Kick-off: DN50 isolating valve for high-pressure lines

Our plant customers need a stainless flanged wedge gate valve, worked by hand, to isolate sections of water, steam and oil lines, many of them outdoors. It is left fully open or fully shut, never throttled, and is worked about once a week, usually with little pressure across it. We plan 1,500 a year.

**Fit.** It bolts between GOST 33259 DN50 PN63 flanges: 250 mm face to face, female faces with an 88 mm recess 3 mm deep, and four 22 mm holes on 135 mm, straddling the centre lines. Neighbouring lines leave 270 mm of width across the pipe and 500 mm above its axis, with the valve open. Mass is 32 kg at most.

**Pressure.** 63 bar cold, from either side. On hot lines, up to 350 °C at the lower pressure that the flange standard allows. The shell must pass 95 bar without leaking or lasting set. The shut valve must pass 70 bar from either side without visible leakage. Nothing that the fluid touches may rust.

**Flow.** When open, the full 50 mm bore must be clear.

**Operation.** One person shuts it clockwise, in no more than 15 turns and with no more than 100 N m, against 63 bar. It must stay where it is left, without a latch. People will also lean on it at the end of travel, so it must survive 100 N m there in both directions. Whether it is open or shut must be plain from several metres away.

**Service.** The seal round the moving stem must be renewable, and the sealing faces refinished, with the valve still bolted in the line and the line let down.

Processes and suppliers are open.

# The design

**What the pressure asks of the hand**

The shut gate sets the loads. It seals on a ring whose mean diameter I put at 58 mm, so 63 bar presses it on the downstream seat with 6.3 × π/4 × 58² = 16.6 kN. Friction and the lean of the wedge turn about a third of that into resistance, 5.6 kN. A 24 mm stem is pushed out with 6.3 × 452 mm² = 2.85 kN, and I allow 2 kN for its packing. That makes about 10.5 kN of thrust.

The thread has three demands on it: no more than 15 turns, no running back, and 100 N m. The stroke is 62 mm, as worked out below. A 3 mm lead would take 20.7 turns. An 8 mm lead on 24 mm has a lead angle of 7.3°, above the 5.9° friction angle of a well-greased thread, so the thread alone would not hold. Tr24 x 5 takes 12.4 turns at 4.2°. I cut it left-handed, so that clockwise shuts.

At a friction of 0.15, 10.5 kN takes 26 N m in the thread and 36 N m under the thrust collar, 62 N m in all. With dry seats at a friction of 0.5 the thrust rises to 14.6 kN and the torque to 87 N m. The wheel is 239 mm across, inside the 270 mm allowed. Two hands then pull 418 N each at 100 N m; on a 200 mm wheel they would pull 500 N.

The abuse case is worse. With fresh grease at 0.1, 100 N m gives 24 kN shutting and 26 kN opening. Every piece in the thrust path must carry that.

**Keeping the thread out of the steam**

A screw inside the body would make the valve shorter, but its thread would run in hot water and dirt, and nothing outside would show the opening. A wheel fixed to a turning stem would rise with it and twist the stem through the packing for 12 turns. I choose a yoke with a nut that turns at a fixed height and a stem that only slides. The stem's tip stands 374 mm above the pipe's axis when shut and 436 mm when open, so it shows the position.

The stem is 304, turned from bar, with the shank ground for the packing. Its weakest section is the 18 mm thread relief: 26 kN gives 102 MPa, and with 50 N m of thread torque the combined stress is 127 MPa, against a yield of 205 MPa. The nut is aluminium bronze, because a stainless nut on a stainless stem would gall. Its 50 mm collar runs between the floor of the yoke's boss and a retaining nut, with 0.5 mm of float. A grease nipple feeds a groove round the collar, and a notch takes the grease to both thrust faces.

**A wedge that meets both seats**

Two parallel discs with a spreader between them would adjust themselves, but they add loose pieces where dirt collects. I take one solid wedge, 30 mm thick on the axis, with each face leaning 5°, lapped to its own body. A T-slot with 1 mm of play lets it find its seats. The slot's mouth grips two flats on the stem's neck, and the wedge's grooves run on two ribs in the body, so the stem cannot turn.

The wedge reaches 35 mm below its centre and the bore's radius is 25 mm, so it must rise more than 60 mm. The stem travels 62 mm, of which the slot's play takes 1 mm, so the wedge clears the bore by 1 mm. There the 45° cone on the stem meets a bushing in the bonnet, which is the upper stop and a second seal behind the packing.

**Shell and bonnet joint**

Body, bonnet and wedge are cast in 304 (CF8) and solution annealed. A fabricated body would need at least three pressure seams, or 4,500 a year to weld and inspect. Investment casting round a soluble core gives the cavity and its ribs in one piece, and the ribs can stay as cast because the grooves have 1 mm of play a side. It asks for even walls and fillets: 9 mm in the barrels, 10 mm in bowl and neck. At 95 bar the 80 mm neck carries 9.5 × 80 / 20 = 38 MPa of hoop stress.

The bonnet's gasket is spiral wound, 92 x 103 mm, with an inner ring. Six M16 studs are drawn to 30 kN each, 180 kN in all. About 120 kN squeezes the winding to the ring's 3.2 mm, which is 71 MPa, and the ring takes the rest. Without the ring the winding would carry 107 MPa with nothing to keep it from buckling inward. The shell test lifts the bonnet with 9.5 × π/4 × 97.5² = 71 kN, so at least 109 kN stays on the joint. The 30 kN put 191 MPa on a stud's 157 mm², before the twist of tightening, so the studs must be class A2-70, with a yield of 450 MPa; the parts list says only 304.

The studs also tilt the body's top flange and bend the neck under it. At 21 mm, the thickness of the bonnet's flange, I estimate a local peak of about 220 MPa in the fillet there, over the yield of 205 MPa. The body's flange is therefore 35 mm thick. The peak falls at least in step with the thickness, to 220 × 21 / 35 = 132 MPa. At 95 bar the neck is also pulled with 9.5 × 80² / (100² - 80²) = 17 MPa, which I double for the fillet: 166 MPa in all.

**A stem seal that can be renewed in the line**

Five 6 mm graphite rings fill a 36 mm box round the stem. Two swinging eyebolts pull the gland down with 8.5 kN, 15 MPa on the rings, and there is 16 mm left for taking up wear. With the nuts off, the gland lifts 46 mm, the bolts swing aside, and new rings are wound round the plain shank. The thread never reaches the packing: when shut, the shank stays full size for 22 mm above it.

A gland that gives way under steam can scald whoever holds the spanner, so all that the eyebolts pull on is stronger than their thread. In soft stainless, class A2-50, an M10 thread starts to stretch at 58 mm² × 210 MPa = 12 kN, nearly three times its half of the gland load, and breaks at 29 kN. An 8 mm hinge pin would fold at 9 kN. The pins are 12 mm, of cold-drawn bar with a yield of 500 MPa; they start to bend at 18 kN and fold at 31 kN. The eyes keep 92 mm² beside the pin, and the lugs hold 17 kN before they yield. The gland's ears are 16 mm thick and bend at 18 kN, where 12.5 mm would bend at 11 kN. Eyes of 22 mm are not a stock size, so the eyebolts cost more. The gland nuts get a limit of 10 N m.

**Other pieces**

The small round pieces are turned from bar. The handwheel is sand-cast ductile iron, painted. Studs, eyebolts and their nuts, gasket, packing, washers, split pins, key, set screw and nipple are bought.

**Putting it together**

The backseat bushing is screwed into the bonnet from below and seal welded. The gland goes in through the yoke's window and the stem up through it. The stem nut runs down the stem into the boss; the retaining nut follows and is tacked. Then come nipple, packing, key, wheel, wheel nut and set screw, then eyebolts and pins. The lapped wedge is hooked on the stem, and the bonnet is lowered so that the wedge finds the pointed tops of its ribs. The studs are tightened crosswise.

**Check against the brief**

- Flanges and 250 mm face to face: met, with a recess of 88 x 3 mm and four 22 mm holes on 135 mm, at 45°.
- Width 270 mm: met, 239 mm at the wheel. Height 500 mm: met, 436 mm open.
- Mass 32 kg: met by estimate at 29.5 kg, to be weighed.
- 63 bar cold: met by calculation in the plain walls and, with A2-70 studs, the bonnet joint; the wedge and its guides are to be tested.
- Shell at 95 bar: to be tested. The plain walls are lightly loaded; by calculation the fillet under the top flange reaches 166 MPa under bolts and test pressure together, against a yield of 205 MPa.
- Seats at 70 bar from either side: to be tested on each valve after lapping.
- 350 °C: to be tested. 304 is weaker hot: its yield falls to about 125 MPa, while the studs alone may put up to 132 MPa in the top flange's fillet, so that joint must be calculated more closely first. A solid wedge shut hot may grip as the body cools; a flexible one would ease that. Water trapped between the seats gains pressure as it heats, and needs a relief that isn't in the model yet.
- No rust in the fluid: met; all wetted metal is 304.
- Clear 50 mm bore: met only at the drawn sizes, with 1 mm to spare at the upper stop; the tolerances from the backseat to the wedge's cast foot must be set against it. The wheel must be turned right up to it, since half a turn back lowers the wedge 2.5 mm.
- 15 turns, clockwise to shut: met, 12.4 turns.
- 100 N m against 63 bar: met by calculation, 62 N m, or 87 N m with dry seats; to be confirmed on the bench.
- Stays where left: met, 4.2° against 5.9°.
- Survives 100 N m at both stops: to be tested on the whole valve; by calculation the stem holds, at 127 MPa; yoke, T-slot and retaining nut are still to be calculated.
- Position visible: met by the 62 mm travel of the stem's tip.
- Service in the line: met for the rings, which renew under the lifted gland. Refinishing is to be tested: the bonnet is lifted until the stem's foot clears the neck, with its tip 467 mm up, and slid off the wedge along the pipe. The seats are then lapped through the neck with a plate thin enough to pass the ribs.

Some weak spots stay open. Seats and wedge are both 304 without hard facing, so they can score if often worked under full pressure; at weekly use lapping them again would mend that, but hard facing must be added, or the buyer asked whether lapping will do. A spare wedge must be lapped to its body. Gland nuts tightened far past their limit will stretch the eyebolts, which must then be replaced with the line let down. Outdoors, the blackened wheel nut and the steel key rely on oil against rust; both must be changed to stainless steel.

design.py (build123d, millimetres) builds the pieces and their assembly, and ends with product, the parts list, where each made piece names the folder of its shop programs. Its other words: bodies: what moves as one, the first standing still; joins: how the copies of a body hold; joints: a tree, each at 0 in the pose drawn; after: joints that move first; holds_by: the pair that keeps a setting, or hand, or load; stops: copies that meet at the end of a range; couples: gears, screws, belts and cables; order: each copy with the way it comes from, and how far; show: about six seconds of the product at work; stands: false if it is held, hung or bolted down; mounted: what a wall, door or bench holds; comes_out: pulls right out; part_of: the larger machine; in_place: wound, tied or threaded where it sits; yearly: how many are made in a year; spec: the ratings, loads, sizes and flows of such a product; turn: leaves its place by turning; lead: screwed in along its way; aside: pushed off its place meanwhile.

FILE: design.py
"""Flanged stainless wedge gate valve, DN50 PN63, with a rising stem. Drawn shut; the pipe runs along y."""
from math import radians, sqrt, tan

from build123d import *


# Pipe ends: GOST 33259 DN50 PN63 with the female face, 26 thick overall
BORE, FACE_TO_FACE = 50, 250
FLANGE_D, FLANGE_T, FLANGE_PCD, FLANGE_HOLE = 175, 22, 135, 22
RAISED_D, RAISED_FOOT_D, RAISED_H, RECESS_D, RECESS_H = 102, 108, 4, 88, 3
CHAMFER, BREAK = 1, 0.5
END = FACE_TO_FACE / 2
FLANGE_FRONT = END - RAISED_H
FLANGE_BACK = FLANGE_FRONT - FLANGE_T

# Body; heights from the bore's axis
BARREL_D, BOWL_D, NECK_D, NECK_TOP = 68, 114, 100, 126.5
WALL = 10
SEAT_SPAN, SEAT_ANGLE = 30, 5  # between the seats on the axis, and the lean of each
GUIDE_W, GUIDE_SPAN, GUIDE_TOP, GUIDE_PLAY = 10, 58, 105, 2  # ribs that guide the wedge
GUIDE_TIP, GUIDE_LEAD = 3, 12  # their pointed tops find its grooves
STROKE = 62  # lifts the wedge clear of the bore
ROOM_D = NECK_D - 2 * WALL

# Bonnet joint
JOINT_D, JOINT_T, JOINT_GAP = 165, 21, 3
TOP_FLANGE_T = 35  # the body's flange; thicker than the bonnet's, to spare the fillet under it
STUDS, STUD_D, STUD_L, STUD_PCD, STUD_HOLE, STUD_PROUD = 6, 16, 96, 135, 17.5, 20.5
NUT_FLATS, NUT_H = 24, 14.8  # ISO 4032 M16
SPIGOT_D, SPIGOT_H, SPIGOT_PLAY = 104, 6, 0.2
GASKET_ID, GASKET_OD, GASKET_T = 92, 103, 3.2  # 120 kN squeeze the winding from 4.5; its inner ring takes the rest of the studs' 180
GASKET_SEAT = NECK_TOP + JOINT_GAP - SPIGOT_H - GASKET_T

# Bonnet; heights from the underside of its flange
DOME_D, DOME_FOOT, DOME_TOP, DOME_R, BOX_D, BOX_TOP = 104, 22.5, 36, 60, 60, 75.5
BOSS_D, BOSS_FOOT = 65, 155
WINDOW_W, ARM_SPAN, ARM_W, ARM_FOOT, ARM_TOP = 56, 78, 39, 59, 167
RIB_W, RIB_SIDE = 12, [(36, 55), (51, 69), (51, 164), (27.5, 185)]  # corners of the rib's outer edge
LUG_GAP, LUG_T, LUG_R, PIN_Y, PIN_Z = 13, 10, 10, 42.5, 63
BLEND = 2
ROOF, ROOF_BLEND, BOX_BORE, BOSS_FLOOR, BOSS_TOP, BOSS_HOLE = 21, 13, 36, 163, 190, 27
BOX_MOUTH, BOX_LEAD = 37.5, 2  # lead-in for packing and gland
NIPPLE_D, NIPPLE_PITCH, NIPPLE_THREAD, NIPPLE_FLATS, NIPPLE_HEAD, NIPPLE_H = 6, 1, 5.5, 7, 6.5, 10  # DIN 71412 A M6, at the back of the boss

# Stem: ISO 2904 Tr24 x 5, left-hand; heights from its foot
STEM_D, STEM_L, LEAD, FLANK = 24, 340, 5, 15
ROOT_D, THREAD_MINOR, THREAD_MAJOR, GROOVE_TIP = 18.5, 19, 24.5, 1.8
THREAD_FOOT, RELIEF_W, SHANK_LEAD, CENTRE_D = 194, 8, 5, 5
HEAD_D, HEAD_H, HEAD_NECK, HEAD_NECK_H = 32, 10, 16, 12  # T-head

# Wedge; heights from its centre
DISC_D, DISH_D, DISH_H = 66, 44, 7  # sealing rings
CROWN_D, CROWN_FOOT, CROWN_BEVEL, CROWN_SUNK = 76, -35, 13, 1.5  # the crown lies below the sealing faces
FLARE_W, FLARE_H = 3, 8  # mouths of the guide grooves
SLOT_FLOOR, LIP_H, PLAY = 34, 10, 1  # T-slot
CROWN_TOP = SLOT_FLOOR + HEAD_H + PLAY + LIP_H

# Fine threads of bushing, retaining nut and wheel nut; the eyebolts have the same pitch
PITCH, UNDERCUT_W, UNDERCUT_H = 1.5, 2.5, 1.1

# Stem seal
BUSH_THREAD, BUSH_THREAD_L, BUSH_L = 39, 12, 17  # M39 x 1.5
BUSH_HEAD_D, BUSH_HEAD_H, BUSH_FLATS, BUSH_FLATS_H = 48, 9, 41, 6  # a round collar over a hexagon
BUSH_BORE, BUSH_PLAY, BACKSEAT = 24.5, 0.2, 2.5
RINGS, RING_H, RING_GRIP = 5, 5, 0.06  # 6 high until the gland squeezes them onto the stem with 8.5 kN
GLAND_D, GLAND_L, GLAND_W, GLAND_T, GLAND_EAR_R, GLAND_HOLE, GLAND_MOUTH = 35.8, 29, 42, 16, 11, 11, 28.5
GLAND_BORE, GLAND_LAND, GLAND_RELIEF = 25, 6, 27.5  # the box guides the gland and keeps it off the stem
EYEBOLT_D, EYEBOLT_L, EYEBOLT_THREAD, EYE_D, EYE_W = 10, 60, 36, 22, 10  # M10 x 60; the thread is the weakest place in the gland's bolting
GLAND_NUT_FLATS, GLAND_NUT_H, WASHER_ID, WASHER_OD, WASHER_T = 16, 8.4, 10.5, 20, 2  # ISO 4032 and ISO 7089, M10
PIN_HOLE, PIN_PLAY, PIN_L, PIN_HEAD_D, PIN_HEAD_H, SPLIT_D, SPLIT_AT = 12, 0.15, 38, 16, 2.5, 2, 34.5
GLAND_LIFT, GLAND_ASIDE = 46, 35  # for repacking: up to the boss, and clear of the eyebolts
BOLT_SWING = [-19, 131]  # from the lifted gland's sleeve to the bonnet's flange

# Stem nut and what holds it; heights from its foot
COLLAR_D, COLLAR_H, JOURNAL_D, FLOAT, RUN_PLAY = 50, 10, 42, 0.5, 0.1
KEEPER_THREAD, KEEPER_D, KEEPER_H, KEEPER_FLATS = 52, 62, 5, 55  # retaining nut, M52 x 1.5
SEAT_D, SEAT_FOOT, SEAT_PLAY, STEM_NUT_L = 38, 34, 0.06, 66
GREASE_W, GREASE_RING, GREASE_NOTCH = 4, 1, 3.5  # a groove round the collar and a notch across it lead grease to both thrust faces
KEY_W, KEY_H, KEY_L, KEY_DEPTH, KEYWAY_DEPTH, KEYWAY_R = 10, 6, 18, 3.7, 2.4, 2  # DIN 6885-3 with square ends
LOCK_THREAD, LOCK_FLATS, LOCK_H = 36, 46, 11.5  # wheel nut, M36 x 1.5
GRUB_D, GRUB_L, GRUB_FLATS = 5, 5, 2.5  # ISO 4026 M5 x 5 locks the wheel nut

# Handwheel; heights from the middle of its rim
WHEEL_D, RIM_ID, RIM_H, LEDGE = 239, 194, 25.5, 6
WHEEL_HUB_D, HUB_FOOT, HUB_TOP, HUB_CROWN = 58, -12, 10.5, 1
SPOKES, SPOKE_ROOT, SPOKE_TIP = 5, (22, 15), (18, 8)
NOTCH_ANGLE, NOTCH_FLOOR, ARROW_R, ARROW_ANGLE, ARROW_H = 58, 7, 110.5, 26, 1.5
WHEEL_TURN, LOCK_TURN = 80, 38

# Heights above the floor
AXIS_Z = FLANGE_D / 2
BONNET_Z = AXIS_Z + NECK_TOP + JOINT_GAP
STEM_Z = AXIS_Z + SLOT_FLOOR
PACKING_Z = BONNET_Z + ROOF + BUSH_L
GLAND_Z = PACKING_Z + RINGS * RING_H
EAR_Z = GLAND_Z + GLAND_L + GLAND_T
STEM_NUT_Z = BONNET_Z + BOSS_FLOOR
WHEEL_Z = STEM_NUT_Z + SEAT_FOOT - HUB_FOOT

# Sizes that follow
CONE_TOP = BONNET_Z + ROOF - BUSH_HEAD_H + BACKSEAT + (BUSH_BORE - STEM_D) / 2 - STROKE - STEM_Z
CENTRE_H = CENTRE_D / 2 / tan(radians(30))
KEEPER_L = BOSS_TOP - BOSS_FLOOR - COLLAR_H - FLOAT
SEAT_TOP = SEAT_FOOT + HUB_TOP - HUB_FOOT - 1
KEY_Z = SEAT_FOOT + 1 + KEYWAY_R + KEY_L / 2  # the keyway stops short of journal and thread
LUG_FACE = LUG_GAP / 2 + LUG_T
THREAD_PHASE = (STEM_Z + THREAD_FOOT - STEM_NUT_Z + LEAD * (180 - WHEEL_TURN) / 360) % LEAD  # the nut's groove faces the stem's ridge
OPEN_TURN = 360 * STROKE / LEAD
NUT_OFF = 360 * (BONNET_Z + PIN_Z + EYEBOLT_L - EAR_Z) / PITCH  # degrees until a gland nut and its washer are off the eyebolt

UP = (Align.CENTER, Align.CENTER, Align.MIN)
DOWN = (Align.CENTER, Align.CENTER, Align.MAX)
STANDING = (Align.CENTER, Align.MIN)
FLANGE_HOLES = PolarLocations(FLANGE_PCD / 2, 4, start_angle=45).local_locations
STUD_PLACES = PolarLocations(STUD_PCD / 2, STUDS).local_locations
EYE_PLACES = GridLocations(0, 2 * PIN_Y, 1, 2).local_locations
GRUB_PLACE = Pos(0, LOCK_THREAD / 2 + GRUB_L, LOCK_H / 2) * Rot(-90, 0, 0)
NIPPLE_PLACE = Pos(0, BOSS_D / 2, BOSS_FLOOR + COLLAR_H / 2) * Rot(-90, 0, 0)


def turned(outline, plane=Plane.XZ):
    """The solid of an outline of (radius, place along the axis); the axis is the plane's y."""
    with BuildPart(mode=Mode.PRIVATE) as solid:
        with BuildSketch(plane):
            with BuildLine():
                Polyline(*outline, close=True)
            make_face()
        revolve(axis=Axis(plane.origin, plane.y_dir))
    return solid.part


def corners_at(sketch, *places):
    """The corners of a sketch that lie nearest to the places."""
    return [sketch.vertices().sort_by_distance((*place, 0))[0] for place in places]


def blended(base, shapes, radius):
    """Shapes cast onto a base, with a fillet round the foot of each."""
    with BuildPart(mode=Mode.PRIVATE) as casting:
        add(base)
        add(shapes)
        fillet(casting.edges(Select.NEW), radius)
    return casting.part


def taper(stock=0):
    """The room between the two seats, which the wedge fills."""
    reach = BOWL_D / 2
    low, high = (SEAT_SPAN / 2 + stock + z * tan(radians(SEAT_ANGLE)) for z in (-reach, reach))
    with BuildPart(mode=Mode.PRIVATE) as room:
        with BuildSketch(Plane.YZ):
            Polygon((-low, -reach), (low, -reach), (high, reach), (-high, reach), align=None)
        extrude(amount=reach, both=True)
    return room.part


def guides(side, span):
    """A pair of ribs or grooves that face each other across the span; the side is their outline as (y, z)."""
    with BuildPart(mode=Mode.PRIVATE) as pair:
        with BuildSketch(Plane.YZ.offset(span / 2)):
            Polygon(*side, *[(-y, z) for y, z in side[::-1]], align=None)
        extrude(amount=(BOWL_D - span) / 2)
        fillet(pair.faces().sort_by(Axis.X)[0].edges(), 1)
        mirror(about=Plane.YZ)
    return pair.part


def thread_groove(root_d, mouth_d, foot, top):
    """The turns of a left-hand trapezoidal groove, from its root out to its mouth."""
    tip = GROOVE_TIP / 2
    mouth = tip + abs(mouth_d - root_d) / 2 * tan(radians(FLANK))
    section = Face(Wire.make_polygon([(root_d / 2, 0, -tip), (mouth_d / 2, 0, -mouth), (mouth_d / 2, 0, mouth), (root_d / 2, 0, tip)]))
    turn = Solid.sweep(section, Edge.make_helix(LEAD, LEAD, root_d / 2, lefthand=True), is_frenet=True)
    return [Pos(0, 0, foot + n * LEAD) * turn for n in range(int((top - foot) / LEAD) + 2)]


def threaded_end(diameter, shoulder, tip):
    """Outline of a fine thread from the undercut at its shoulder to its chamfered tip."""
    way, crest = (1 if tip > shoulder else -1), diameter / 2
    root, start = crest - UNDERCUT_H, shoulder + way * UNDERCUT_W
    return [(root, shoulder), (root, start), (crest, start), (crest, tip - way * UNDERCUT_H), (root, tip)]


def two_flats(flats, foot, height):
    """What is cut away to leave two flats."""
    with BuildPart(mode=Mode.PRIVATE) as cut:
        with Locations((flats, 0, foot), (-flats, 0, foot)):
            Box(flats, 4 * flats, height, align=UP)
    return cut.part


# Body

def pot(wall, top):
    """Bowl and neck, a wall inside their outer face."""
    bowl, neck = BOWL_D / 2 - wall, NECK_D / 2 - wall
    with BuildPart(mode=Mode.PRIVATE) as shape:
        with BuildSketch(Plane.XZ) as half:
            Circle(bowl)
            Rectangle(2 * neck, top, align=STANDING)
            split(bisect_by=Plane.YZ)
            fillet(corners_at(half, (neck, sqrt(bowl**2 - neck**2))), 30 + wall)
        revolve(axis=Axis.Z)
    return shape.part


def chamber(seat_stock=0, stock=0):
    """The room round the two seats and the guide ribs, and the bore"""
    hollow = pot(WALL, NECK_TOP + stock)
    seats = Cylinder(BARREL_D / 2, FACE_TO_FACE, rotation=(90, 0, 0)) - taper(-seat_stock)
    ribs = guides([(GUIDE_W / 2, -BOWL_D / 2), (GUIDE_W / 2, GUIDE_TOP - GUIDE_LEAD), (GUIDE_TIP / 2, GUIDE_TOP)], GUIDE_SPAN)
    with BuildPart() as room:
        add(hollow)
        add(seats, mode=Mode.SUBTRACT)
        fillet(room.edges(Select.NEW), BLEND)
        add(ribs, mode=Mode.SUBTRACT)
        fillet(room.edges(Select.NEW), 1)
        Cylinder(BORE / 2, FACE_TO_FACE + 2 * stock, rotation=(90, 0, 0))
    return room.part


def pipe_flange():
    """Outline from the bore round to the back, as (radius, y)."""
    rim, floor = FLANGE_D / 2, END - RECESS_H
    return [(BORE / 2, floor - CHAMFER), (BORE / 2 + CHAMFER, floor), (RECESS_D / 2, floor), (RECESS_D / 2, END), (RAISED_D / 2, END),
            (RAISED_FOOT_D / 2, FLANGE_FRONT), (rim - CHAMFER, FLANGE_FRONT), (rim, FLANGE_FRONT - CHAMFER),
            (rim, FLANGE_BACK + CHAMFER), (rim - CHAMFER, FLANGE_BACK)]


def top_flange():
    """Outline from the neck's bore round to the underside, as (radius, z)."""
    rim, foot = JOINT_D / 2, NECK_TOP - TOP_FLANGE_T
    return [(ROOM_D / 2, GASKET_SEAT), (SPIGOT_D / 2, GASKET_SEAT), (SPIGOT_D / 2, NECK_TOP), (rim - BREAK, NECK_TOP),
            (rim, NECK_TOP - BREAK), (rim, foot + BREAK), (rim - BREAK, foot)]


def body_shell(pipe_outline, top_outline):
    """Bowl, neck and barrels with flanges of the given outlines, not yet hollow."""
    foot = NECK_TOP - TOP_FLANGE_T
    middle = blended(pot(0, foot), [Cylinder(BARREL_D / 2, 2 * FLANGE_BACK, rotation=(90, 0, 0))], 10)
    with BuildPart() as shell:
        add(middle)
        for side in (1, -1):
            add(turned([(r, side * y) for r, y in [*pipe_outline, (BORE / 2, FLANGE_BACK)]], Plane.XY))
        add(turned([*top_outline, (ROOM_D / 2, foot)]))
        for diameter, radius in ((BARREL_D, 7), (NECK_D, 3)):
            rounds = shell.edges().filter_by(GeomType.CIRCLE)
            fillet([e for e in rounds if abs(e.radius - diameter / 2) < 0.01 and e.arc_center.length > min(foot, FLANGE_BACK) - 1], radius)
    return shell.part


def make_body():
    shell, room = body_shell(pipe_flange(), top_flange()), chamber()
    with BuildPart() as body:
        add(shell)
        add(room, mode=Mode.SUBTRACT)
        with Locations(Plane.XZ.offset(FLANGE_FRONT), Plane.ZX.offset(FLANGE_FRONT)), Locations(*FLANGE_HOLES):
            CounterSinkHole(FLANGE_HOLE / 2, FLANGE_HOLE / 2 + BREAK, FLANGE_T + 1, 90)
        with Locations((0, 0, NECK_TOP)), Locations(*STUD_PLACES):
            Hole(STUD_HOLE / 2, TOP_FLANGE_T + 1)
    return body.part


# Wedge and stem

def dishes():
    """The hollows inside the wedge's two sealing rings"""
    pair = Cylinder(DISH_D / 2, 4 * SEAT_SPAN, rotation=(90, 0, 0)) - taper(-DISH_H)
    return fillet(pair.faces().filter_by(GeomType.PLANE).sort_by_distance((0, 0, 0))[:2].edges(), BLEND)


def wedge_casting(stock=0):
    """A solid wedge: two sealing rings on a crown, whose grooves run on the ribs over its whole height"""
    hollows, half, edge = dishes(), (GUIDE_W + GUIDE_PLAY) / 2, CROWN_D / 2
    grooves = guides([(half + FLARE_W, CROWN_FOOT - 1), (half, CROWN_FOOT + FLARE_H), (half, CROWN_TOP + 2)], GUIDE_SPAN - GUIDE_PLAY)
    with BuildPart() as crown:
        add(turned([(0, CROWN_FOOT), (edge - CROWN_BEVEL, CROWN_FOOT), (edge, CROWN_FOOT + CROWN_BEVEL), (edge, CROWN_TOP), (0, CROWN_TOP)]))
        fillet(crown.edges().filter_by(GeomType.CIRCLE), BLEND)
        add(taper(-CROWN_SUNK), mode=Mode.INTERSECT)
    rings = Cylinder(DISC_D / 2, 2 * SEAT_SPAN, rotation=(90, 0, 0)) & taper(stock)
    solid = blended(rings, [crown.part], 1)
    with BuildPart() as wedge:
        add(solid)
        add([hollows, grooves], mode=Mode.SUBTRACT)
    return wedge.part


def make_wedge():
    casting = wedge_casting()
    with BuildPart() as wedge:
        add(casting)
        with BuildSketch(Plane.XZ):  # T-slot
            with Locations((0, SLOT_FLOOR)):
                Rectangle(HEAD_D + PLAY, HEAD_H + PLAY, align=STANDING)
                Rectangle(HEAD_NECK + PLAY, CROWN_TOP, align=STANDING)
        extrude(amount=SEAT_SPAN, both=True, mode=Mode.SUBTRACT)
    return wedge.part


def stem_outline():
    """Head, backseat cone, shank with its lead-in, thread relief and thread, as (radius, z)."""
    head, shank, root = HEAD_D / 2, STEM_D / 2, ROOT_D / 2
    relief = THREAD_FOOT - RELIEF_W
    return [(head - CHAMFER, 0), (head, CHAMFER), (head, CONE_TOP - head + shank), (shank, CONE_TOP), (shank, relief - SHANK_LEAD),
            (root - 0.25, relief), (root - 0.25, THREAD_FOOT), (shank, THREAD_FOOT), (shank, STEM_L - 3), (shank - 3, STEM_L)]


def make_stem():
    with BuildPart() as stem:
        add(turned([(0, 0), *stem_outline(), (CENTRE_D / 2, STEM_L), (0, STEM_L - CENTRE_H)]))
        add(two_flats(HEAD_NECK, HEAD_H, HEAD_NECK_H), mode=Mode.SUBTRACT)
        for turn in thread_groove(ROOT_D, STEM_D + 1, THREAD_FOOT - LEAD, STEM_L):
            add(turn, mode=Mode.SUBTRACT)
    return stem.part


# Bonnet

def yoke(stock=0):
    """Dome, stuffing box, lugs, ribbed arms and boss."""
    box, boss, top = BOX_D / 2, BOSS_D / 2, BOSS_TOP + stock
    with BuildPart() as column:
        with BuildSketch(Plane.XZ) as half:
            with BuildLine():
                RadiusArc((box, DOME_TOP), (DOME_D / 2, DOME_FOOT), DOME_R)
                Polyline((box, DOME_TOP), (box, BOSS_FOOT - 30), (boss, BOSS_FOOT - 10), (boss, top), (0, top), (0, 0), (DOME_D / 2, 0), (DOME_D / 2, DOME_FOOT))
            make_face()
            fillet(corners_at(half, (box, DOME_TOP)), 2 * BLEND)
        revolve(axis=Axis.Z)
    with BuildPart() as arms:
        with BuildSketch(Plane.XZ) as frame:
            with Locations((0, ARM_FOOT)):
                Rectangle(ARM_SPAN, ARM_TOP - ARM_FOOT, align=STANDING)
            fillet(frame.vertices().group_by(Axis.Y)[0], 19)
            fillet(frame.vertices().group_by(Axis.Y)[-1], 13)
        extrude(amount=ARM_W / 2, both=True)
        fillet(arms.faces().filter_by(Axis.Y).edges(), BLEND)
    with BuildPart() as ribs:
        with BuildSketch(Plane.XZ) as web:
            side = [(RIB_SIDE[0][0], JOINT_T), *RIB_SIDE]
            Polygon(*side, *[(-x, z) for x, z in side[::-1]], align=None)
            fillet(corners_at(web, *[(s * x, z) for x, z in RIB_SIDE[:3] for s in (1, -1)]), 16)
        extrude(amount=RIB_W / 2, both=True)
        fillet(ribs.faces().filter_by(Axis.Y).edges(), BLEND)
    with BuildPart() as lug:
        with BuildSketch(Plane.YZ.offset(LUG_GAP / 2)):
            with BuildLine():
                nose = CenterArc((PIN_Y, PIN_Z), LUG_R, -78, 158)
                Polyline(nose @ 1, nose @ 1 + (nose % 1) * 28, nose @ 0 - (nose % 0) * 28, nose @ 0)
            make_face()
        extrude(amount=LUG_T)
        fillet([e for f in lug.faces().filter_by(Axis.X) for e in f.edges().sort_by(Axis.Y)[1:]], 2.5)
    with BuildPart() as window:
        with BuildSketch(Plane.XZ):
            with Locations((0, BOX_TOP)):
                RectangleRounded(WINDOW_W, BOSS_FOOT - BOX_TOP, 3, align=STANDING)
        extrude(amount=BOSS_D, both=True)
    lugs = [Rot(0, 0, angle) * one for one in (lug.part, mirror(lug.part, Plane.YZ)) for angle in (0, 180)]
    solid = blended(blended(blended(column.part, [arms.part], BLEND), [ribs.part], BLEND), lugs, 1.5)
    with BuildPart() as cast:
        add(solid)
        add(window.part, mode=Mode.SUBTRACT)
        fillet(cast.edges(Select.NEW), 1)
    return cast.part


def bonnet_flange():
    """Outline from the spigot round to the dome, as (radius, z)."""
    spigot, rim = (SPIGOT_D - SPIGOT_PLAY) / 2, JOINT_D / 2
    return [(spigot - BREAK, -SPIGOT_H), (spigot, BREAK - SPIGOT_H), (spigot, 0), (rim - BREAK, 0), (rim, BREAK),
            (rim, JOINT_T - BREAK), (rim - BREAK, JOINT_T), (DOME_D / 2, JOINT_T)]


def dome_room():
    """The hollow under the dome"""
    with BuildPart(mode=Mode.PRIVATE) as room:
        with Locations((0, 0, ROOF)):
            Cylinder(ROOM_D / 2, ROOF + SPIGOT_H, align=DOWN)
        fillet(room.faces().sort_by(Axis.Z)[-1].edges(), ROOF_BLEND)
    return room.part


def box_bore():
    """The bushing's thread, its run-out and the stuffing box, as (radius, z)"""
    thread, core, end = BUSH_THREAD / 2, (BUSH_THREAD - PITCH) / 2, ROOF + BUSH_THREAD_L + BREAK
    return [(thread, ROOF), (thread, end), (core, end), (core, end + 2 * PITCH), (BOX_BORE / 2, end + 2.5 * PITCH),
            (BOX_BORE / 2, BOX_TOP - BOX_LEAD), (BOX_MOUTH / 2, BOX_TOP)]


def boss_bore():
    """The retaining nut's thread, the collar's room and the stem's hole, as (radius, z)"""
    thread, core, end = KEEPER_THREAD / 2, (KEEPER_THREAD - PITCH) / 2, BOSS_TOP - KEEPER_L - BREAK
    return [(thread, BOSS_TOP), (thread, end), (core, end), (core, BOSS_FLOOR), (BOSS_HOLE / 2, BOSS_FLOOR), (BOSS_HOLE / 2, BOSS_FOOT)]


def make_bonnet():
    casting = yoke()
    with BuildPart() as bonnet:
        add(casting)
        add(turned([(0, -SPIGOT_H), *bonnet_flange(), (0, JOINT_T)]))
        add(dome_room(), mode=Mode.SUBTRACT)
        for bore in (box_bore(), boss_bore()):
            add(turned([(0, bore[0][1]), *bore, (0, bore[-1][1])]), mode=Mode.SUBTRACT)
        with Locations((0, 0, JOINT_T)), Locations(*STUD_PLACES):
            Hole(STUD_HOLE / 2, JOINT_T)
        with Locations((0, 0, PIN_Z)), Locations(*EYE_PLACES):
            Cylinder(PIN_HOLE / 2, 2 * LUG_FACE + 2, rotation=(0, 90, 0), mode=Mode.SUBTRACT)
        with Locations(NIPPLE_PLACE):
            Hole(NIPPLE_D / 2, BOSS_D / 2)
    return bonnet.part


# Stem seal

def bushing_outline():
    """From the packing's floor down to the head's underside, as (radius, z)."""
    pilot, head = (BOX_BORE - BUSH_PLAY) / 2, BUSH_HEAD_D / 2
    return [(pilot, BUSH_L), (pilot, BUSH_THREAD_L), *threaded_end(BUSH_THREAD, 0, BUSH_THREAD_L)[::-1], (head, 0), (head, BREAK - BUSH_HEAD_H), (head - BREAK, -BUSH_HEAD_H)]


def make_backseat_bushing():
    bore = BUSH_BORE / 2
    with BuildPart() as bushing:
        add(turned([*bushing_outline(), (bore + BACKSEAT, -BUSH_HEAD_H), (bore, BACKSEAT - BUSH_HEAD_H), (bore, BUSH_L)]))
        for angle in (0, 60, 120):  # a hexagon, since only a socket reaches into the dome
            add(Rot(0, 0, angle) * two_flats(BUSH_FLATS, -BUSH_HEAD_H, BUSH_FLATS_H), mode=Mode.SUBTRACT)
    return bushing.part


def gland_core(top, stock=0):
    """The bore: a short land on the packing, and the relief above it"""
    land, relief = GLAND_BORE / 2 - stock, GLAND_RELIEF / 2
    return turned([(0, -stock), (land, -stock), (land, GLAND_LAND - 2 * stock), (relief, GLAND_LAND + 2 * (relief - land - stock)), (relief, top), (0, top)])


def gland_casting(stock=0):
    """The sleeve under its two-eared flange."""
    lean = (GLAND_W / 2 - GLAND_EAR_R) / PIN_Y
    touch = [(r * sqrt(1 - lean**2), y + r * lean) for r, y in ((GLAND_W / 2, 0), (GLAND_EAR_R, PIN_Y))]
    with BuildPart() as gland:
        with BuildSketch(Plane.XY.offset(GLAND_L)):
            Circle(GLAND_W / 2)
            with Locations(*EYE_PLACES):
                Circle(GLAND_EAR_R)
            Polygon(*touch, *[(-x, y) for x, y in touch[::-1]], align=None)
            mirror(about=Plane.XZ)
        extrude(amount=GLAND_T)
        fillet(gland.edges().filter_by(Plane.XY), 1)
        with Locations((0, 0, GLAND_L)):
            Cylinder(GLAND_D / 2 + stock, GLAND_L + stock, align=DOWN)
        fillet(gland.edges().filter_by(GeomType.CIRCLE).filter_by(lambda e: abs(e.radius - GLAND_D / 2 - stock) < 0.01).sort_by(Axis.Z)[-1], 0.8)
        add(gland_core(GLAND_L + GLAND_T, stock), mode=Mode.SUBTRACT)
    return gland.part


def make_gland():
    casting = gland_casting()
    with BuildPart() as gland:
        add(casting)
        chamfer(gland.faces().sort_by(Axis.Z)[0].outer_wire().edges(), BREAK)
        with Locations((0, 0, GLAND_L + GLAND_T)):
            CounterSinkHole(GLAND_RELIEF / 2, GLAND_MOUTH / 2, GLAND_T, 90)
            with Locations(*EYE_PLACES):
                Hole(GLAND_HOLE / 2)
    return gland.part


def pin_outline():
    """From the tip to the top of the head, as (radius, z)."""
    shank, head = (PIN_HOLE - PIN_PLAY) / 2, PIN_HEAD_D / 2
    return [(shank - BREAK, PIN_L), (shank, PIN_L - BREAK), (shank, 0), (head, 0), (head, BREAK - PIN_HEAD_H), (head - BREAK, -PIN_HEAD_H)]


def make_hinge_pin():
    with BuildPart() as pin:
        add(turned([(0, PIN_L), *pin_outline(), (0, -PIN_HEAD_H)]))
        with Locations((0, 0, SPLIT_AT)):
            Cylinder(SPLIT_D / 2, PIN_HOLE + 1, rotation=(90, 0, 0), mode=Mode.SUBTRACT)
    return pin.part


# Drive

def stem_nut_outline():
    """Collar, journal, the wheel's seat and the wheel nut's thread, as (radius, z)."""
    collar, journal, seat = COLLAR_D / 2, (JOURNAL_D - RUN_PLAY) / 2, (SEAT_D - SEAT_PLAY) / 2
    return [(collar - BREAK, 0), (collar, BREAK), (collar, COLLAR_H), (journal, COLLAR_H), (journal, SEAT_FOOT), (seat, SEAT_FOOT),
            (seat, SEAT_TOP - BREAK), (seat - BREAK, SEAT_TOP), *threaded_end(LOCK_THREAD, SEAT_TOP, STEM_NUT_L)]


def make_stem_nut():
    with BuildPart() as nut:
        add(turned([(THREAD_MINOR / 2, 0), *stem_nut_outline(), (THREAD_MINOR / 2, STEM_NUT_L)]))
        with BuildSketch(Plane.YZ.offset(SEAT_D / 2 - KEY_DEPTH)):
            with Locations((0, KEY_Z)):
                RectangleRounded(KEY_W, KEY_L + 2 * KEYWAY_R, KEYWAY_R)
        extrude(amount=KEY_H, mode=Mode.SUBTRACT)
        with BuildSketch(Plane.XZ):
            with Locations((COLLAR_D / 2, COLLAR_H / 2)):
                Rectangle(2 * GREASE_RING, GREASE_W)
        revolve(axis=Axis.Z, mode=Mode.SUBTRACT)
        with Locations((COLLAR_D / 2, 0, 0)):
            Box(2 * GREASE_NOTCH, GREASE_W, COLLAR_H, align=UP, mode=Mode.SUBTRACT)
        for turn in thread_groove(THREAD_MAJOR, THREAD_MINOR - 1, THREAD_PHASE - 2 * LEAD, STEM_NUT_L):
            add(turn, mode=Mode.SUBTRACT)
    return nut.part


def keeper_outline():
    """From the thrust face up to the top of the flange, as (radius, z)."""
    flange = KEEPER_D / 2
    return [*threaded_end(KEEPER_THREAD, 0, -KEEPER_L)[::-1], (flange, 0), (flange, KEEPER_H - BREAK), (flange - BREAK, KEEPER_H)]


def make_retaining_nut():
    bore = JOURNAL_D / 2
    with BuildPart() as nut:
        add(turned([*keeper_outline(), (bore, KEEPER_H), (bore, BREAK - KEEPER_L), (bore + BREAK, -KEEPER_L)]))
        add(two_flats(KEEPER_FLATS, 0, KEEPER_H), mode=Mode.SUBTRACT)
    return nut.part


def wheel_casting(stock=0):
    """Rim, spokes and hub. The ridge on top of the rim is let down where the double arrow stands."""
    out, inner, high = WHEEL_D / 2, RIM_ID / 2, RIM_H / 2
    hub, foot, head = WHEEL_HUB_D / 2, HUB_FOOT - stock, HUB_TOP + stock
    with BuildPart() as rim:
        with BuildSketch(Plane.XZ) as section:
            top = [(out - 8, high), (out - 12, high), (out - 15, LEDGE), (inner + 1, LEDGE)]
            under = [(inner + 1, -LEDGE), (inner + 5, -LEDGE), (inner + 6, -1), (out - 12, -1), (out - 11, -high), (out - 8, -high)]  # hollow below
            with BuildLine():
                ThreePointArc(under[-1], (out, 0), top[0])
                Polyline(*top)
                ThreePointArc(top[-1], (inner, 0), under[0])
                Polyline(*under)
            make_face()
            fillet(corners_at(section, *top[:-1], *under[1:]), 1.5)
            fillet(corners_at(section, top[-1], under[0]), 0.8)
        revolve(axis=Axis.Z)
        with BuildSketch(Plane.XY.offset(NOTCH_FLOOR)):
            Polygon((0, 0), *[(WHEEL_D, s * WHEEL_D * tan(radians(NOTCH_ANGLE / 2))) for s in (-1, 1)], align=None)
        extrude(amount=high, taper=-25, mode=Mode.SUBTRACT)
        with BuildSketch(Plane.XY.offset(NOTCH_FLOOR)):
            with BuildLine():
                CenterArc((0, 0), ARROW_R, -ARROW_ANGLE / 2, ARROW_ANGLE)
            trace(line_width=3.5)
            for s in (1, -1):
                with PolarLocations(ARROW_R, 1, start_angle=s * ARROW_ANGLE / 2):
                    Polygon((-4.5, -2 * s), (4.5, -2 * s), (0, 8 * s), align=None)
        extrude(amount=ARROW_H)
    with BuildPart() as spoke:
        for radius, (width, height) in ((hub - 6, SPOKE_ROOT), (inner + 3, SPOKE_TIP)):
            with BuildSketch(Plane.YZ.offset(radius)):
                Ellipse(width / 2, height / 2)
        loft()
    spokes = [place * spoke.part for place in PolarLocations(0, SPOKES, start_angle=180)]
    with BuildPart() as centre:
        with BuildSketch(Plane.XZ):
            with BuildLine():
                side = ThreePointArc((hub - HUB_CROWN, foot), (hub, 0), (hub - HUB_CROWN, -foot))
                Polyline(side @ 1, (0, -foot), (0, foot), side @ 0)
            make_face()
        revolve(axis=Axis.Z)
        split(bisect_by=Plane.XY.offset(head), keep=Keep.BOTTOM)
    return blended(blended(centre.part, spokes, 2.5), [rim.part], 1.2)


def make_handwheel():
    casting = wheel_casting()
    with BuildPart() as wheel:
        add(casting)
        with Locations(Pos(0, 0, HUB_FOOT) * Rot(180, 0, 0)):
            CounterSinkHole(SEAT_D / 2, SEAT_D / 2 + BREAK, counter_sink_angle=90)
        Box(SEAT_D / 2 + KEYWAY_DEPTH, KEY_W, 2 * RIM_H, align=(Align.MIN, Align.CENTER, Align.CENTER), mode=Mode.SUBTRACT)
    return wheel.part


def hexagon_nut(flats, height, thread):
    """A nut with both faces chamfered at 30 degrees."""
    corner = flats / sqrt(3)
    bevel = (corner - flats / 2) * tan(radians(30))
    with BuildPart() as nut:
        with BuildSketch():
            RegularPolygon(corner, 6)
        extrude(amount=height)
        add(turned([(thread / 2, 0), (flats / 2, 0), (corner, bevel), (corner, height - bevel), (flats / 2, height), (thread / 2, height)]), mode=Mode.INTERSECT)
    return nut.part


def make_wheel_nut():
    blank = hexagon_nut(LOCK_FLATS, LOCK_H, LOCK_THREAD)
    with BuildPart() as nut:
        add(blank)
        with Locations(GRUB_PLACE):
            Hole(GRUB_D / 2, LOCK_FLATS / 2)
    return nut.part


# Bought parts

def ring(inner, outer, height):
    """Gasket, packing ring or washer."""
    with BuildPart() as flat:
        Cylinder(outer / 2, height, align=UP)
        Hole(inner / 2)
    return flat.part


def make_stud():
    with BuildPart() as stud:
        Cylinder(STUD_D / 2, STUD_L, align=DOWN)
        chamfer(stud.edges().filter_by(GeomType.CIRCLE), CHAMFER)
    return stud.part


def make_eyebolt():
    with BuildPart() as bolt:
        Cylinder(EYEBOLT_D / 2, EYEBOLT_L, align=UP)
        chamfer(bolt.edges().sort_by(Axis.Z)[-1], CHAMFER)
        Sphere(EYE_D / 2)
        Box(EYE_W + 0.02, 2 * EYE_D, 4 * EYEBOLT_L, mode=Mode.INTERSECT)
        Cylinder(PIN_HOLE / 2, EYE_D, rotation=(0, 90, 0), mode=Mode.SUBTRACT)
    return bolt.part


def make_split_pin():
    """The eye toward +y, the legs spread beyond the hinge pin."""
    half, mouth = SPLIT_D / 4, PIN_HOLE / 2
    side = [(1.5, -mouth - 1.5), (half, -mouth), (half, mouth), (1.6, mouth + 1.3), (1.2, mouth + 3.2)]
    with BuildPart() as pin:
        with BuildLine() as wire:
            FilletPolyline((5, -17.5), *side, *[(-x, y) for x, y in side[::-1]], (-4.5, -15), radius=0.9)
        with BuildSketch(Plane(wire.line @ 0, z_dir=wire.line % 0)):
            Circle(half - 0.05)
        sweep()
    return pin.part


def make_grease_nipple():
    """The origin is the middle of the hexagon's underside; its ball and spring are left out"""
    bore, thread, head, hexagon = 1, NIPPLE_D / 2, NIPPLE_HEAD / 2, 3
    with BuildPart() as nipple:
        with BuildSketch():
            RegularPolygon(NIPPLE_FLATS / 2, 6, major_radius=False)
        extrude(amount=hexagon)
        add(turned([(0, -NIPPLE_THREAD), (thread - BREAK, -NIPPLE_THREAD), (thread, BREAK - NIPPLE_THREAD), (thread, hexagon),
                    (thread - 1, hexagon + 2), (thread - 1, NIPPLE_H), (0, NIPPLE_H)]))
        with Locations((0, 0, NIPPLE_H - 2.5)):
            Sphere(head, -45, 45)
        Hole(bore)
    return nipple.part


def make_key():
    with BuildPart() as key:
        with BuildSketch(Plane.YZ):
            Rectangle(KEY_W, KEY_L)
        extrude(amount=KEY_H)
    return key.part


def make_set_screw():
    with BuildPart() as screw:
        Cylinder(GRUB_D / 2, GRUB_L, align=DOWN)
        chamfer(screw.edges().sort_by(Axis.Z)[0], BREAK)
        with BuildSketch():
            RegularPolygon(GRUB_FLATS / 2, 6, major_radius=False)
        extrude(amount=-2, mode=Mode.SUBTRACT)
    return screw.part

if __name__ == "__main__":
    stud, nut = make_stud(), hexagon_nut(NUT_FLATS, NUT_H, STUD_D)
    eyebolt, hinge_pin, split_pin = make_eyebolt(), make_hinge_pin(), make_split_pin()
    packing, washer = ring(STEM_D - RING_GRIP, BOX_BORE, RING_H), ring(WASHER_ID, WASHER_OD, WASHER_T)
    gland_nut = hexagon_nut(GLAND_NUT_FLATS, GLAND_NUT_H, EYEBOLT_D)
    wheel_turn, on_hub = Rot(0, 0, WHEEL_TURN), Pos(0, 0, WHEEL_Z + HUB_TOP) * Rot(0, 0, LOCK_TURN)
    hinges = [Pos(0, 0, BONNET_Z + PIN_Z) * place for place in EYE_PLACES]
    pins = [hinge * Pos(-LUG_FACE, 0, 0) * Rot(0, 90, 0) * Rot(0, 0, turn) for hinge, turn in zip(hinges, (-12, 122))]
    assembly = Compound(children=[
        Pos(0, 0, AXIS_Z) * make_body(),  # Body-1
        Pos(0, 0, AXIS_Z) * make_wedge(),  # Wedge-1
        Pos(0, 0, STEM_Z) * make_stem(),  # Stem-1
        Pos(0, 0, AXIS_Z + GASKET_SEAT) * ring(GASKET_ID, GASKET_OD, GASKET_T),  # Gasket-1
        Pos(0, 0, AXIS_Z + GASKET_SEAT) * ring(ROOM_D, GASKET_ID, GASKET_T),  # Gasket inner ring-1
        Pos(0, 0, BONNET_Z) * make_bonnet(),  # Bonnet-1
        *[Pos(0, 0, BONNET_Z + JOINT_T + STUD_PROUD) * place * stud for place in STUD_PLACES],  # Stud
        *[Pos(0, 0, AXIS_Z + NECK_TOP - TOP_FLANGE_T - NUT_H) * place * nut for place in STUD_PLACES],  # Stud nut
        *[Pos(0, 0, BONNET_Z + JOINT_T) * place * nut for place in STUD_PLACES],  # Stud nut
        Pos(0, 0, BONNET_Z + ROOF) * make_backseat_bushing(),  # Backseat bushing-1
        *[Pos(0, 0, PACKING_Z + n * RING_H) * packing for n in range(RINGS)],  # Packing ring
        Pos(0, 0, GLAND_Z) * make_gland(),  # Gland-1
        *[hinge * eyebolt for hinge in hinges],  # Eyebolt
        *[pin * hinge_pin for pin in pins],  # Hinge pin
        *[pin * Pos(0, 0, SPLIT_AT) * split_pin for pin in pins],  # Split pin
        *[Pos(0, 0, EAR_Z) * place * washer for place in EYE_PLACES],  # Washer
        *[Pos(0, 0, EAR_Z + WASHER_T) * place * gland_nut for place in EYE_PLACES],  # Gland nut
        Pos(0, 0, STEM_NUT_Z) * wheel_turn * make_stem_nut(),  # Stem nut-1
        Pos(0, 0, BONNET_Z + BOSS_TOP) * make_retaining_nut(),  # Retaining nut-1
        Pos(0, 0, BONNET_Z) * NIPPLE_PLACE * make_grease_nipple(),  # Grease nipple-1
        wheel_turn * Pos(SEAT_D / 2 - KEY_DEPTH, 0, STEM_NUT_Z + KEY_Z) * make_key(),  # Key-1
        Pos(0, 0, WHEEL_Z) * wheel_turn * make_handwheel(),  # Handwheel-1
        on_hub * make_wheel_nut(),  # Wheel nut-1
        on_hub * GRUB_PLACE * make_set_screw(),  # Set screw-1
    ])


def copies(name, first, last):
    return [f"{name}-{n}" for n in range(first, last + 1)]


def thread(male, diameter, foot, top, pitch=PITCH):
    return {"male": male, "d": diameter, "pitch": pitch, "from": [0, 0, foot], "to": [0, 0, top]}


STAINLESS = {"material": "stainless steel 304", "finish": "stainless steel"}
GASKET = f"spiral-wound gasket {GASKET_ID} x {GASKET_OD} x 4.5, 304 and expanded graphite, with inner ring {ROOM_D} x {GASKET_T}"
NIPPLE_TAP = {"male": False, "d": NIPPLE_D, "pitch": NIPPLE_PITCH, "from": list(NIPPLE_PLACE.position), "to": [0, COLLAR_D / 2, NIPPLE_PLACE.position.Z]}
ABOVE, BELOW, SIDES = [0, 0, 1], [0, 0, -1], ((1, -1), (2, 1))

product = {
    "name": "Flanged wedge gate valve DN50 PN63",
    "yearly": 1500,
    "pieces": {
        "Body": {"folder": "body", **STAINLESS},  # body, wedge and bonnet are CF8, the casting grade of 304
        "Wedge": {"folder": "wedge", **STAINLESS},
        "Stem": {"folder": "stem", **STAINLESS},
        "Bonnet": {"folder": "bonnet", **STAINLESS, "threads": [thread(False, BUSH_THREAD, ROOF, ROOF + BUSH_THREAD_L), thread(False, KEEPER_THREAD, BOSS_TOP - KEEPER_L, BOSS_TOP), NIPPLE_TAP]},
        "Backseat bushing": {"folder": "backseat_bushing", **STAINLESS, "threads": [thread(True, BUSH_THREAD, UNDERCUT_W, BUSH_THREAD_L)]},
        "Gland": {"folder": "gland", **STAINLESS},
        "Hinge pin": {"folder": "hinge_pin", **STAINLESS},  # must be cold drawn, +C800, yield 500
        "Stem nut": {"folder": "stem_nut", "material": "bronze CuAl10", "finish": "bronze", "threads": [thread(True, LOCK_THREAD, SEAT_TOP + UNDERCUT_W, STEM_NUT_L)]},
        "Retaining nut": {"folder": "retaining_nut", **STAINLESS, "threads": [thread(True, KEEPER_THREAD, -KEEPER_L, -UNDERCUT_W)]},
        "Handwheel": {"folder": "handwheel", "material": "ductile iron", "finish": "#0a96dc paint"},
        "Wheel nut": {"folder": "wheel_nut", "material": "steel C45", "finish": "blackened steel", "threads": [thread(False, LOCK_THREAD, 0, LOCK_H)]},
        "Stud": {"bought": f"ROD M{STUD_D}x{STUD_L}", **STAINLESS},
        "Stud nut": {"bought": f"ISO4032 M{STUD_D}", **STAINLESS},
        "Gland nut": {"bought": f"ISO4032 M{EYEBOLT_D}", **STAINLESS},
        "Washer": {"bought": f"ISO7089 M{EYEBOLT_D}", **STAINLESS},
        "Eyebolt": {"bought": "eyebolt M10 x 60, thread 36 long, eye 22 x 10 with a hole of 12, stainless A2-50", **STAINLESS, "threads": [thread(True, EYEBOLT_D, EYEBOLT_L - EYEBOLT_THREAD, EYEBOLT_L)]},
        "Split pin": {"bought": "split pin ISO 1234 2 x 22, stainless", **STAINLESS},
        "Key": {"bought": f"parallel key DIN 6885-3 B {KEY_W} x {KEY_H} x {KEY_L}", "material": "steel C45", "finish": "steel"},
        "Set screw": {"bought": f"ISO4026 M{GRUB_D}x{GRUB_L}", "material": "brass C360", "finish": "brass"},  # softer than the thread that it bears on
        "Grease nipple": {"bought": f"grease nipple DIN 71412 A M{NIPPLE_D}, brass", "material": "brass C360", "finish": "brass", "threads": [thread(True, NIPPLE_D, -NIPPLE_THREAD, 0, NIPPLE_PITCH)]},
        "Gasket": {"bought": GASKET, "material": "expanded graphite", "finish": "dark grey", "grams": 22},  # drawn as squeezed by 29%, without its steel strip
        "Gasket inner ring": {"bought": GASKET, **STAINLESS},
        "Packing ring": {"bought": "braided expanded graphite packing 6 x 6, cut for one turn of 24 x 36", "material": "expanded graphite", "finish": "dark grey", "grams": 5},  # drawn as squeezed by 17%, without its scarf joint
    },
    "bodies": {"frame": ["Body-1"], "wheel": ["Handwheel-1", "Stem nut-1", "Key-1", "Wheel nut-1", "Set screw-1"],
               "gate": ["Stem-1", "Wedge-1"],  # the wedge lags the stem by the play in its T-slot
               "gland": ["Gland-1"], **{f"bolt {n}": [f"Eyebolt-{n}"] for n in (1, 2)}, **{f"nut {n}": [f"Gland nut-{n}", f"Washer-{n}"] for n in (1, 2)}},  # the washers lie loose under their nuts
    "joins": [["Backseat bushing-1", "Bonnet-1", "weld"],  # a TIG seal weld round the collar
              ["Retaining nut-1", "Bonnet-1", "weld"]],  # not a seam, but two TIG tacks that lock the thread
    "joints": [
        {"name": "turn", "type": "hinge", "on": "frame", "moves": "wheel", "at": [0, 0, STEM_NUT_Z], "axis": ABOVE, "range": [0, OPEN_TURN],
         "holds_by": [f"Packing ring-{RINGS}", "Stem-1"]},  # the wheel cannot turn unless the stem slides in the rings, and the self-locking thread holds the load
        {"name": "lift", "type": "slide", "on": "frame", "moves": "gate", "at": [0, 0, GLAND_Z], "axis": ABOVE, "range": [0, STROKE]},
        *[{"name": f"swing {n}", "type": "hinge", "on": "frame", "moves": f"bolt {n}", "at": [0, side * PIN_Y, BONNET_Z + PIN_Z], "axis": [-side, 0, 0],
           "range": BOLT_SWING, "after": {"repack": GLAND_ASIDE}, "holds_by": "hand"} for n, side in SIDES],
        *[{"name": f"slacken {n}", "type": "screw", "on": f"bolt {n}", "moves": f"nut {n}", "at": [0, side * PIN_Y, EAR_Z], "axis": ABOVE, "pitch": PITCH,
           "range": [0, NUT_OFF], "comes_out": True} for n, side in SIDES],
        {"name": "repack", "type": "slide", "on": "frame", "moves": "gland", "at": [0, 0, EAR_Z], "axis": ABOVE, "range": [0, GLAND_LIFT],
         "after": {"slacken 1": NUT_OFF, "slacken 2": NUT_OFF}, "holds_by": "hand"},  # the nuts also draw the gland up to 16 down as the packing wears
    ],
    "couples": [{"follows": "lift", "drive": "turn", "ratio": LEAD / 360, "between": ["Stem-1", "Stem nut-1"], "left": True}],
    "stops": [{"joint": "lift", "at": 0, "between": ["Wedge-1", "Body-1"]}, {"joint": "lift", "at": STROKE, "between": ["Stem-1", "Backseat bushing-1"]}],
    "order": [
        {"put": ["Body-1"]},
        {"put": ["Gasket-1", "Gasket inner ring-1"], "from": ABOVE, "travel": 20},
        {"group": "top works", "steps": [
            {"put": ["Bonnet-1"]},
            {"put": ["Backseat bushing-1"], "from": BELOW, "travel": 50},
            {"put": ["Gland-1"], "path": [[0, 0, 15], [0, -120, 0]]},
            {"put": ["Stem-1"], "from": BELOW, "travel": 260},
            {"put": ["Stem nut-1"], "from": ABOVE, "travel": 90, "lead": -LEAD, "at": [0, 0, STEM_NUT_Z]},
            {"put": ["Retaining nut-1"], "from": ABOVE, "travel": 80},
            {"put": ["Grease nipple-1"], "from": [0, 1, 0], "travel": 20},
            *[{"put": [name], "in_place": "wound"} for name in copies("Packing ring", 1, RINGS)],  # round the plain shank, under the lifted gland, joints 90 degrees apart
            {"put": ["Key-1"], "from": list(Vector(1, 0, 0).rotate(Axis.Z, WHEEL_TURN)), "travel": 20},
            {"put": ["Handwheel-1"], "from": ABOVE, "travel": 60},
            {"put": ["Wheel nut-1"], "from": ABOVE, "travel": 30},
            {"put": ["Set screw-1"], "from": list(Vector(0, 1, 0).rotate(Axis.Z, LOCK_TURN)), "travel": 10},
            *[{"put": [f"Eyebolt-{n}"], "from": [0, side, 0], "travel": 90, "aside": {"Gland-1": [0, 0, GLAND_ASIDE]}} for n, side in SIDES],
            {"put": copies("Hinge pin", 1, 2), "from": [-1, 0, 0], "travel": 45},
            {"put": copies("Split pin", 1, 2), "in_place": "opened"},
            {"put": copies("Washer", 1, 2), "from": ABOVE, "travel": 25},
            {"put": copies("Gland nut", 1, 2), "from": ABOVE, "travel": 25},
            {"put": ["Wedge-1"], "from": [0, -1, 0], "travel": 50}]},
        {"put": ["@top works"], "from": ABOVE, "travel": 180},
        *[{"put": [f"{name}-{first + n}" for n in row], "path": [[0, 0, rise], [side * 100, 0, 0]]}
          for name, first, rise in (("Stud", 0, 79), ("Stud nut", 0, -20), ("Stud nut", STUDS, 25)) for row, side in (((1, 2, 6), 1), ((3, 4, 5), -1))],
    ],
    "show": [{"move": {"turn": OPEN_TURN}, "seconds": 4, "steady": True}, {"move": {"turn": 0}, "seconds": 4, "steady": True}],
    "stands": False,
    "mounted": ["Body-1"],
    "part_of": "pipeline",
    "spec": {
        "size": [WHEEL_D, FACE_TO_FACE, STEM_Z + STEM_L],
        "grams": 29500,
        "mates": [*[["Body-1", "PN63 flange 50", [0, side * END, AXIS_Z], [0, side, 0]] for side in (-1, 1)], ["Body-1", f"PCD {FLANGE_PCD}"]],
        "work": [{"drive": "turn", "by": "arm", "out": "lift", "travel": STROKE, "newtons": 10500}],  # seat friction, pressure on the stem and packing friction
        "loads": [{"in": "Body-1", "bar": 63}, {"in": "Bonnet-1", "bar": 63}, {"joint": "turn", "newton_metres": 100}],
        "flows": [{"of": "water", "bar": 63, "in": [0, 10 - END, AXIS_Z], "out": [0, END - 10, AXIS_Z], "open": {"turn": OPEN_TURN}, "shut": {"turn": 0}, "bore": BORE}],
    },
}
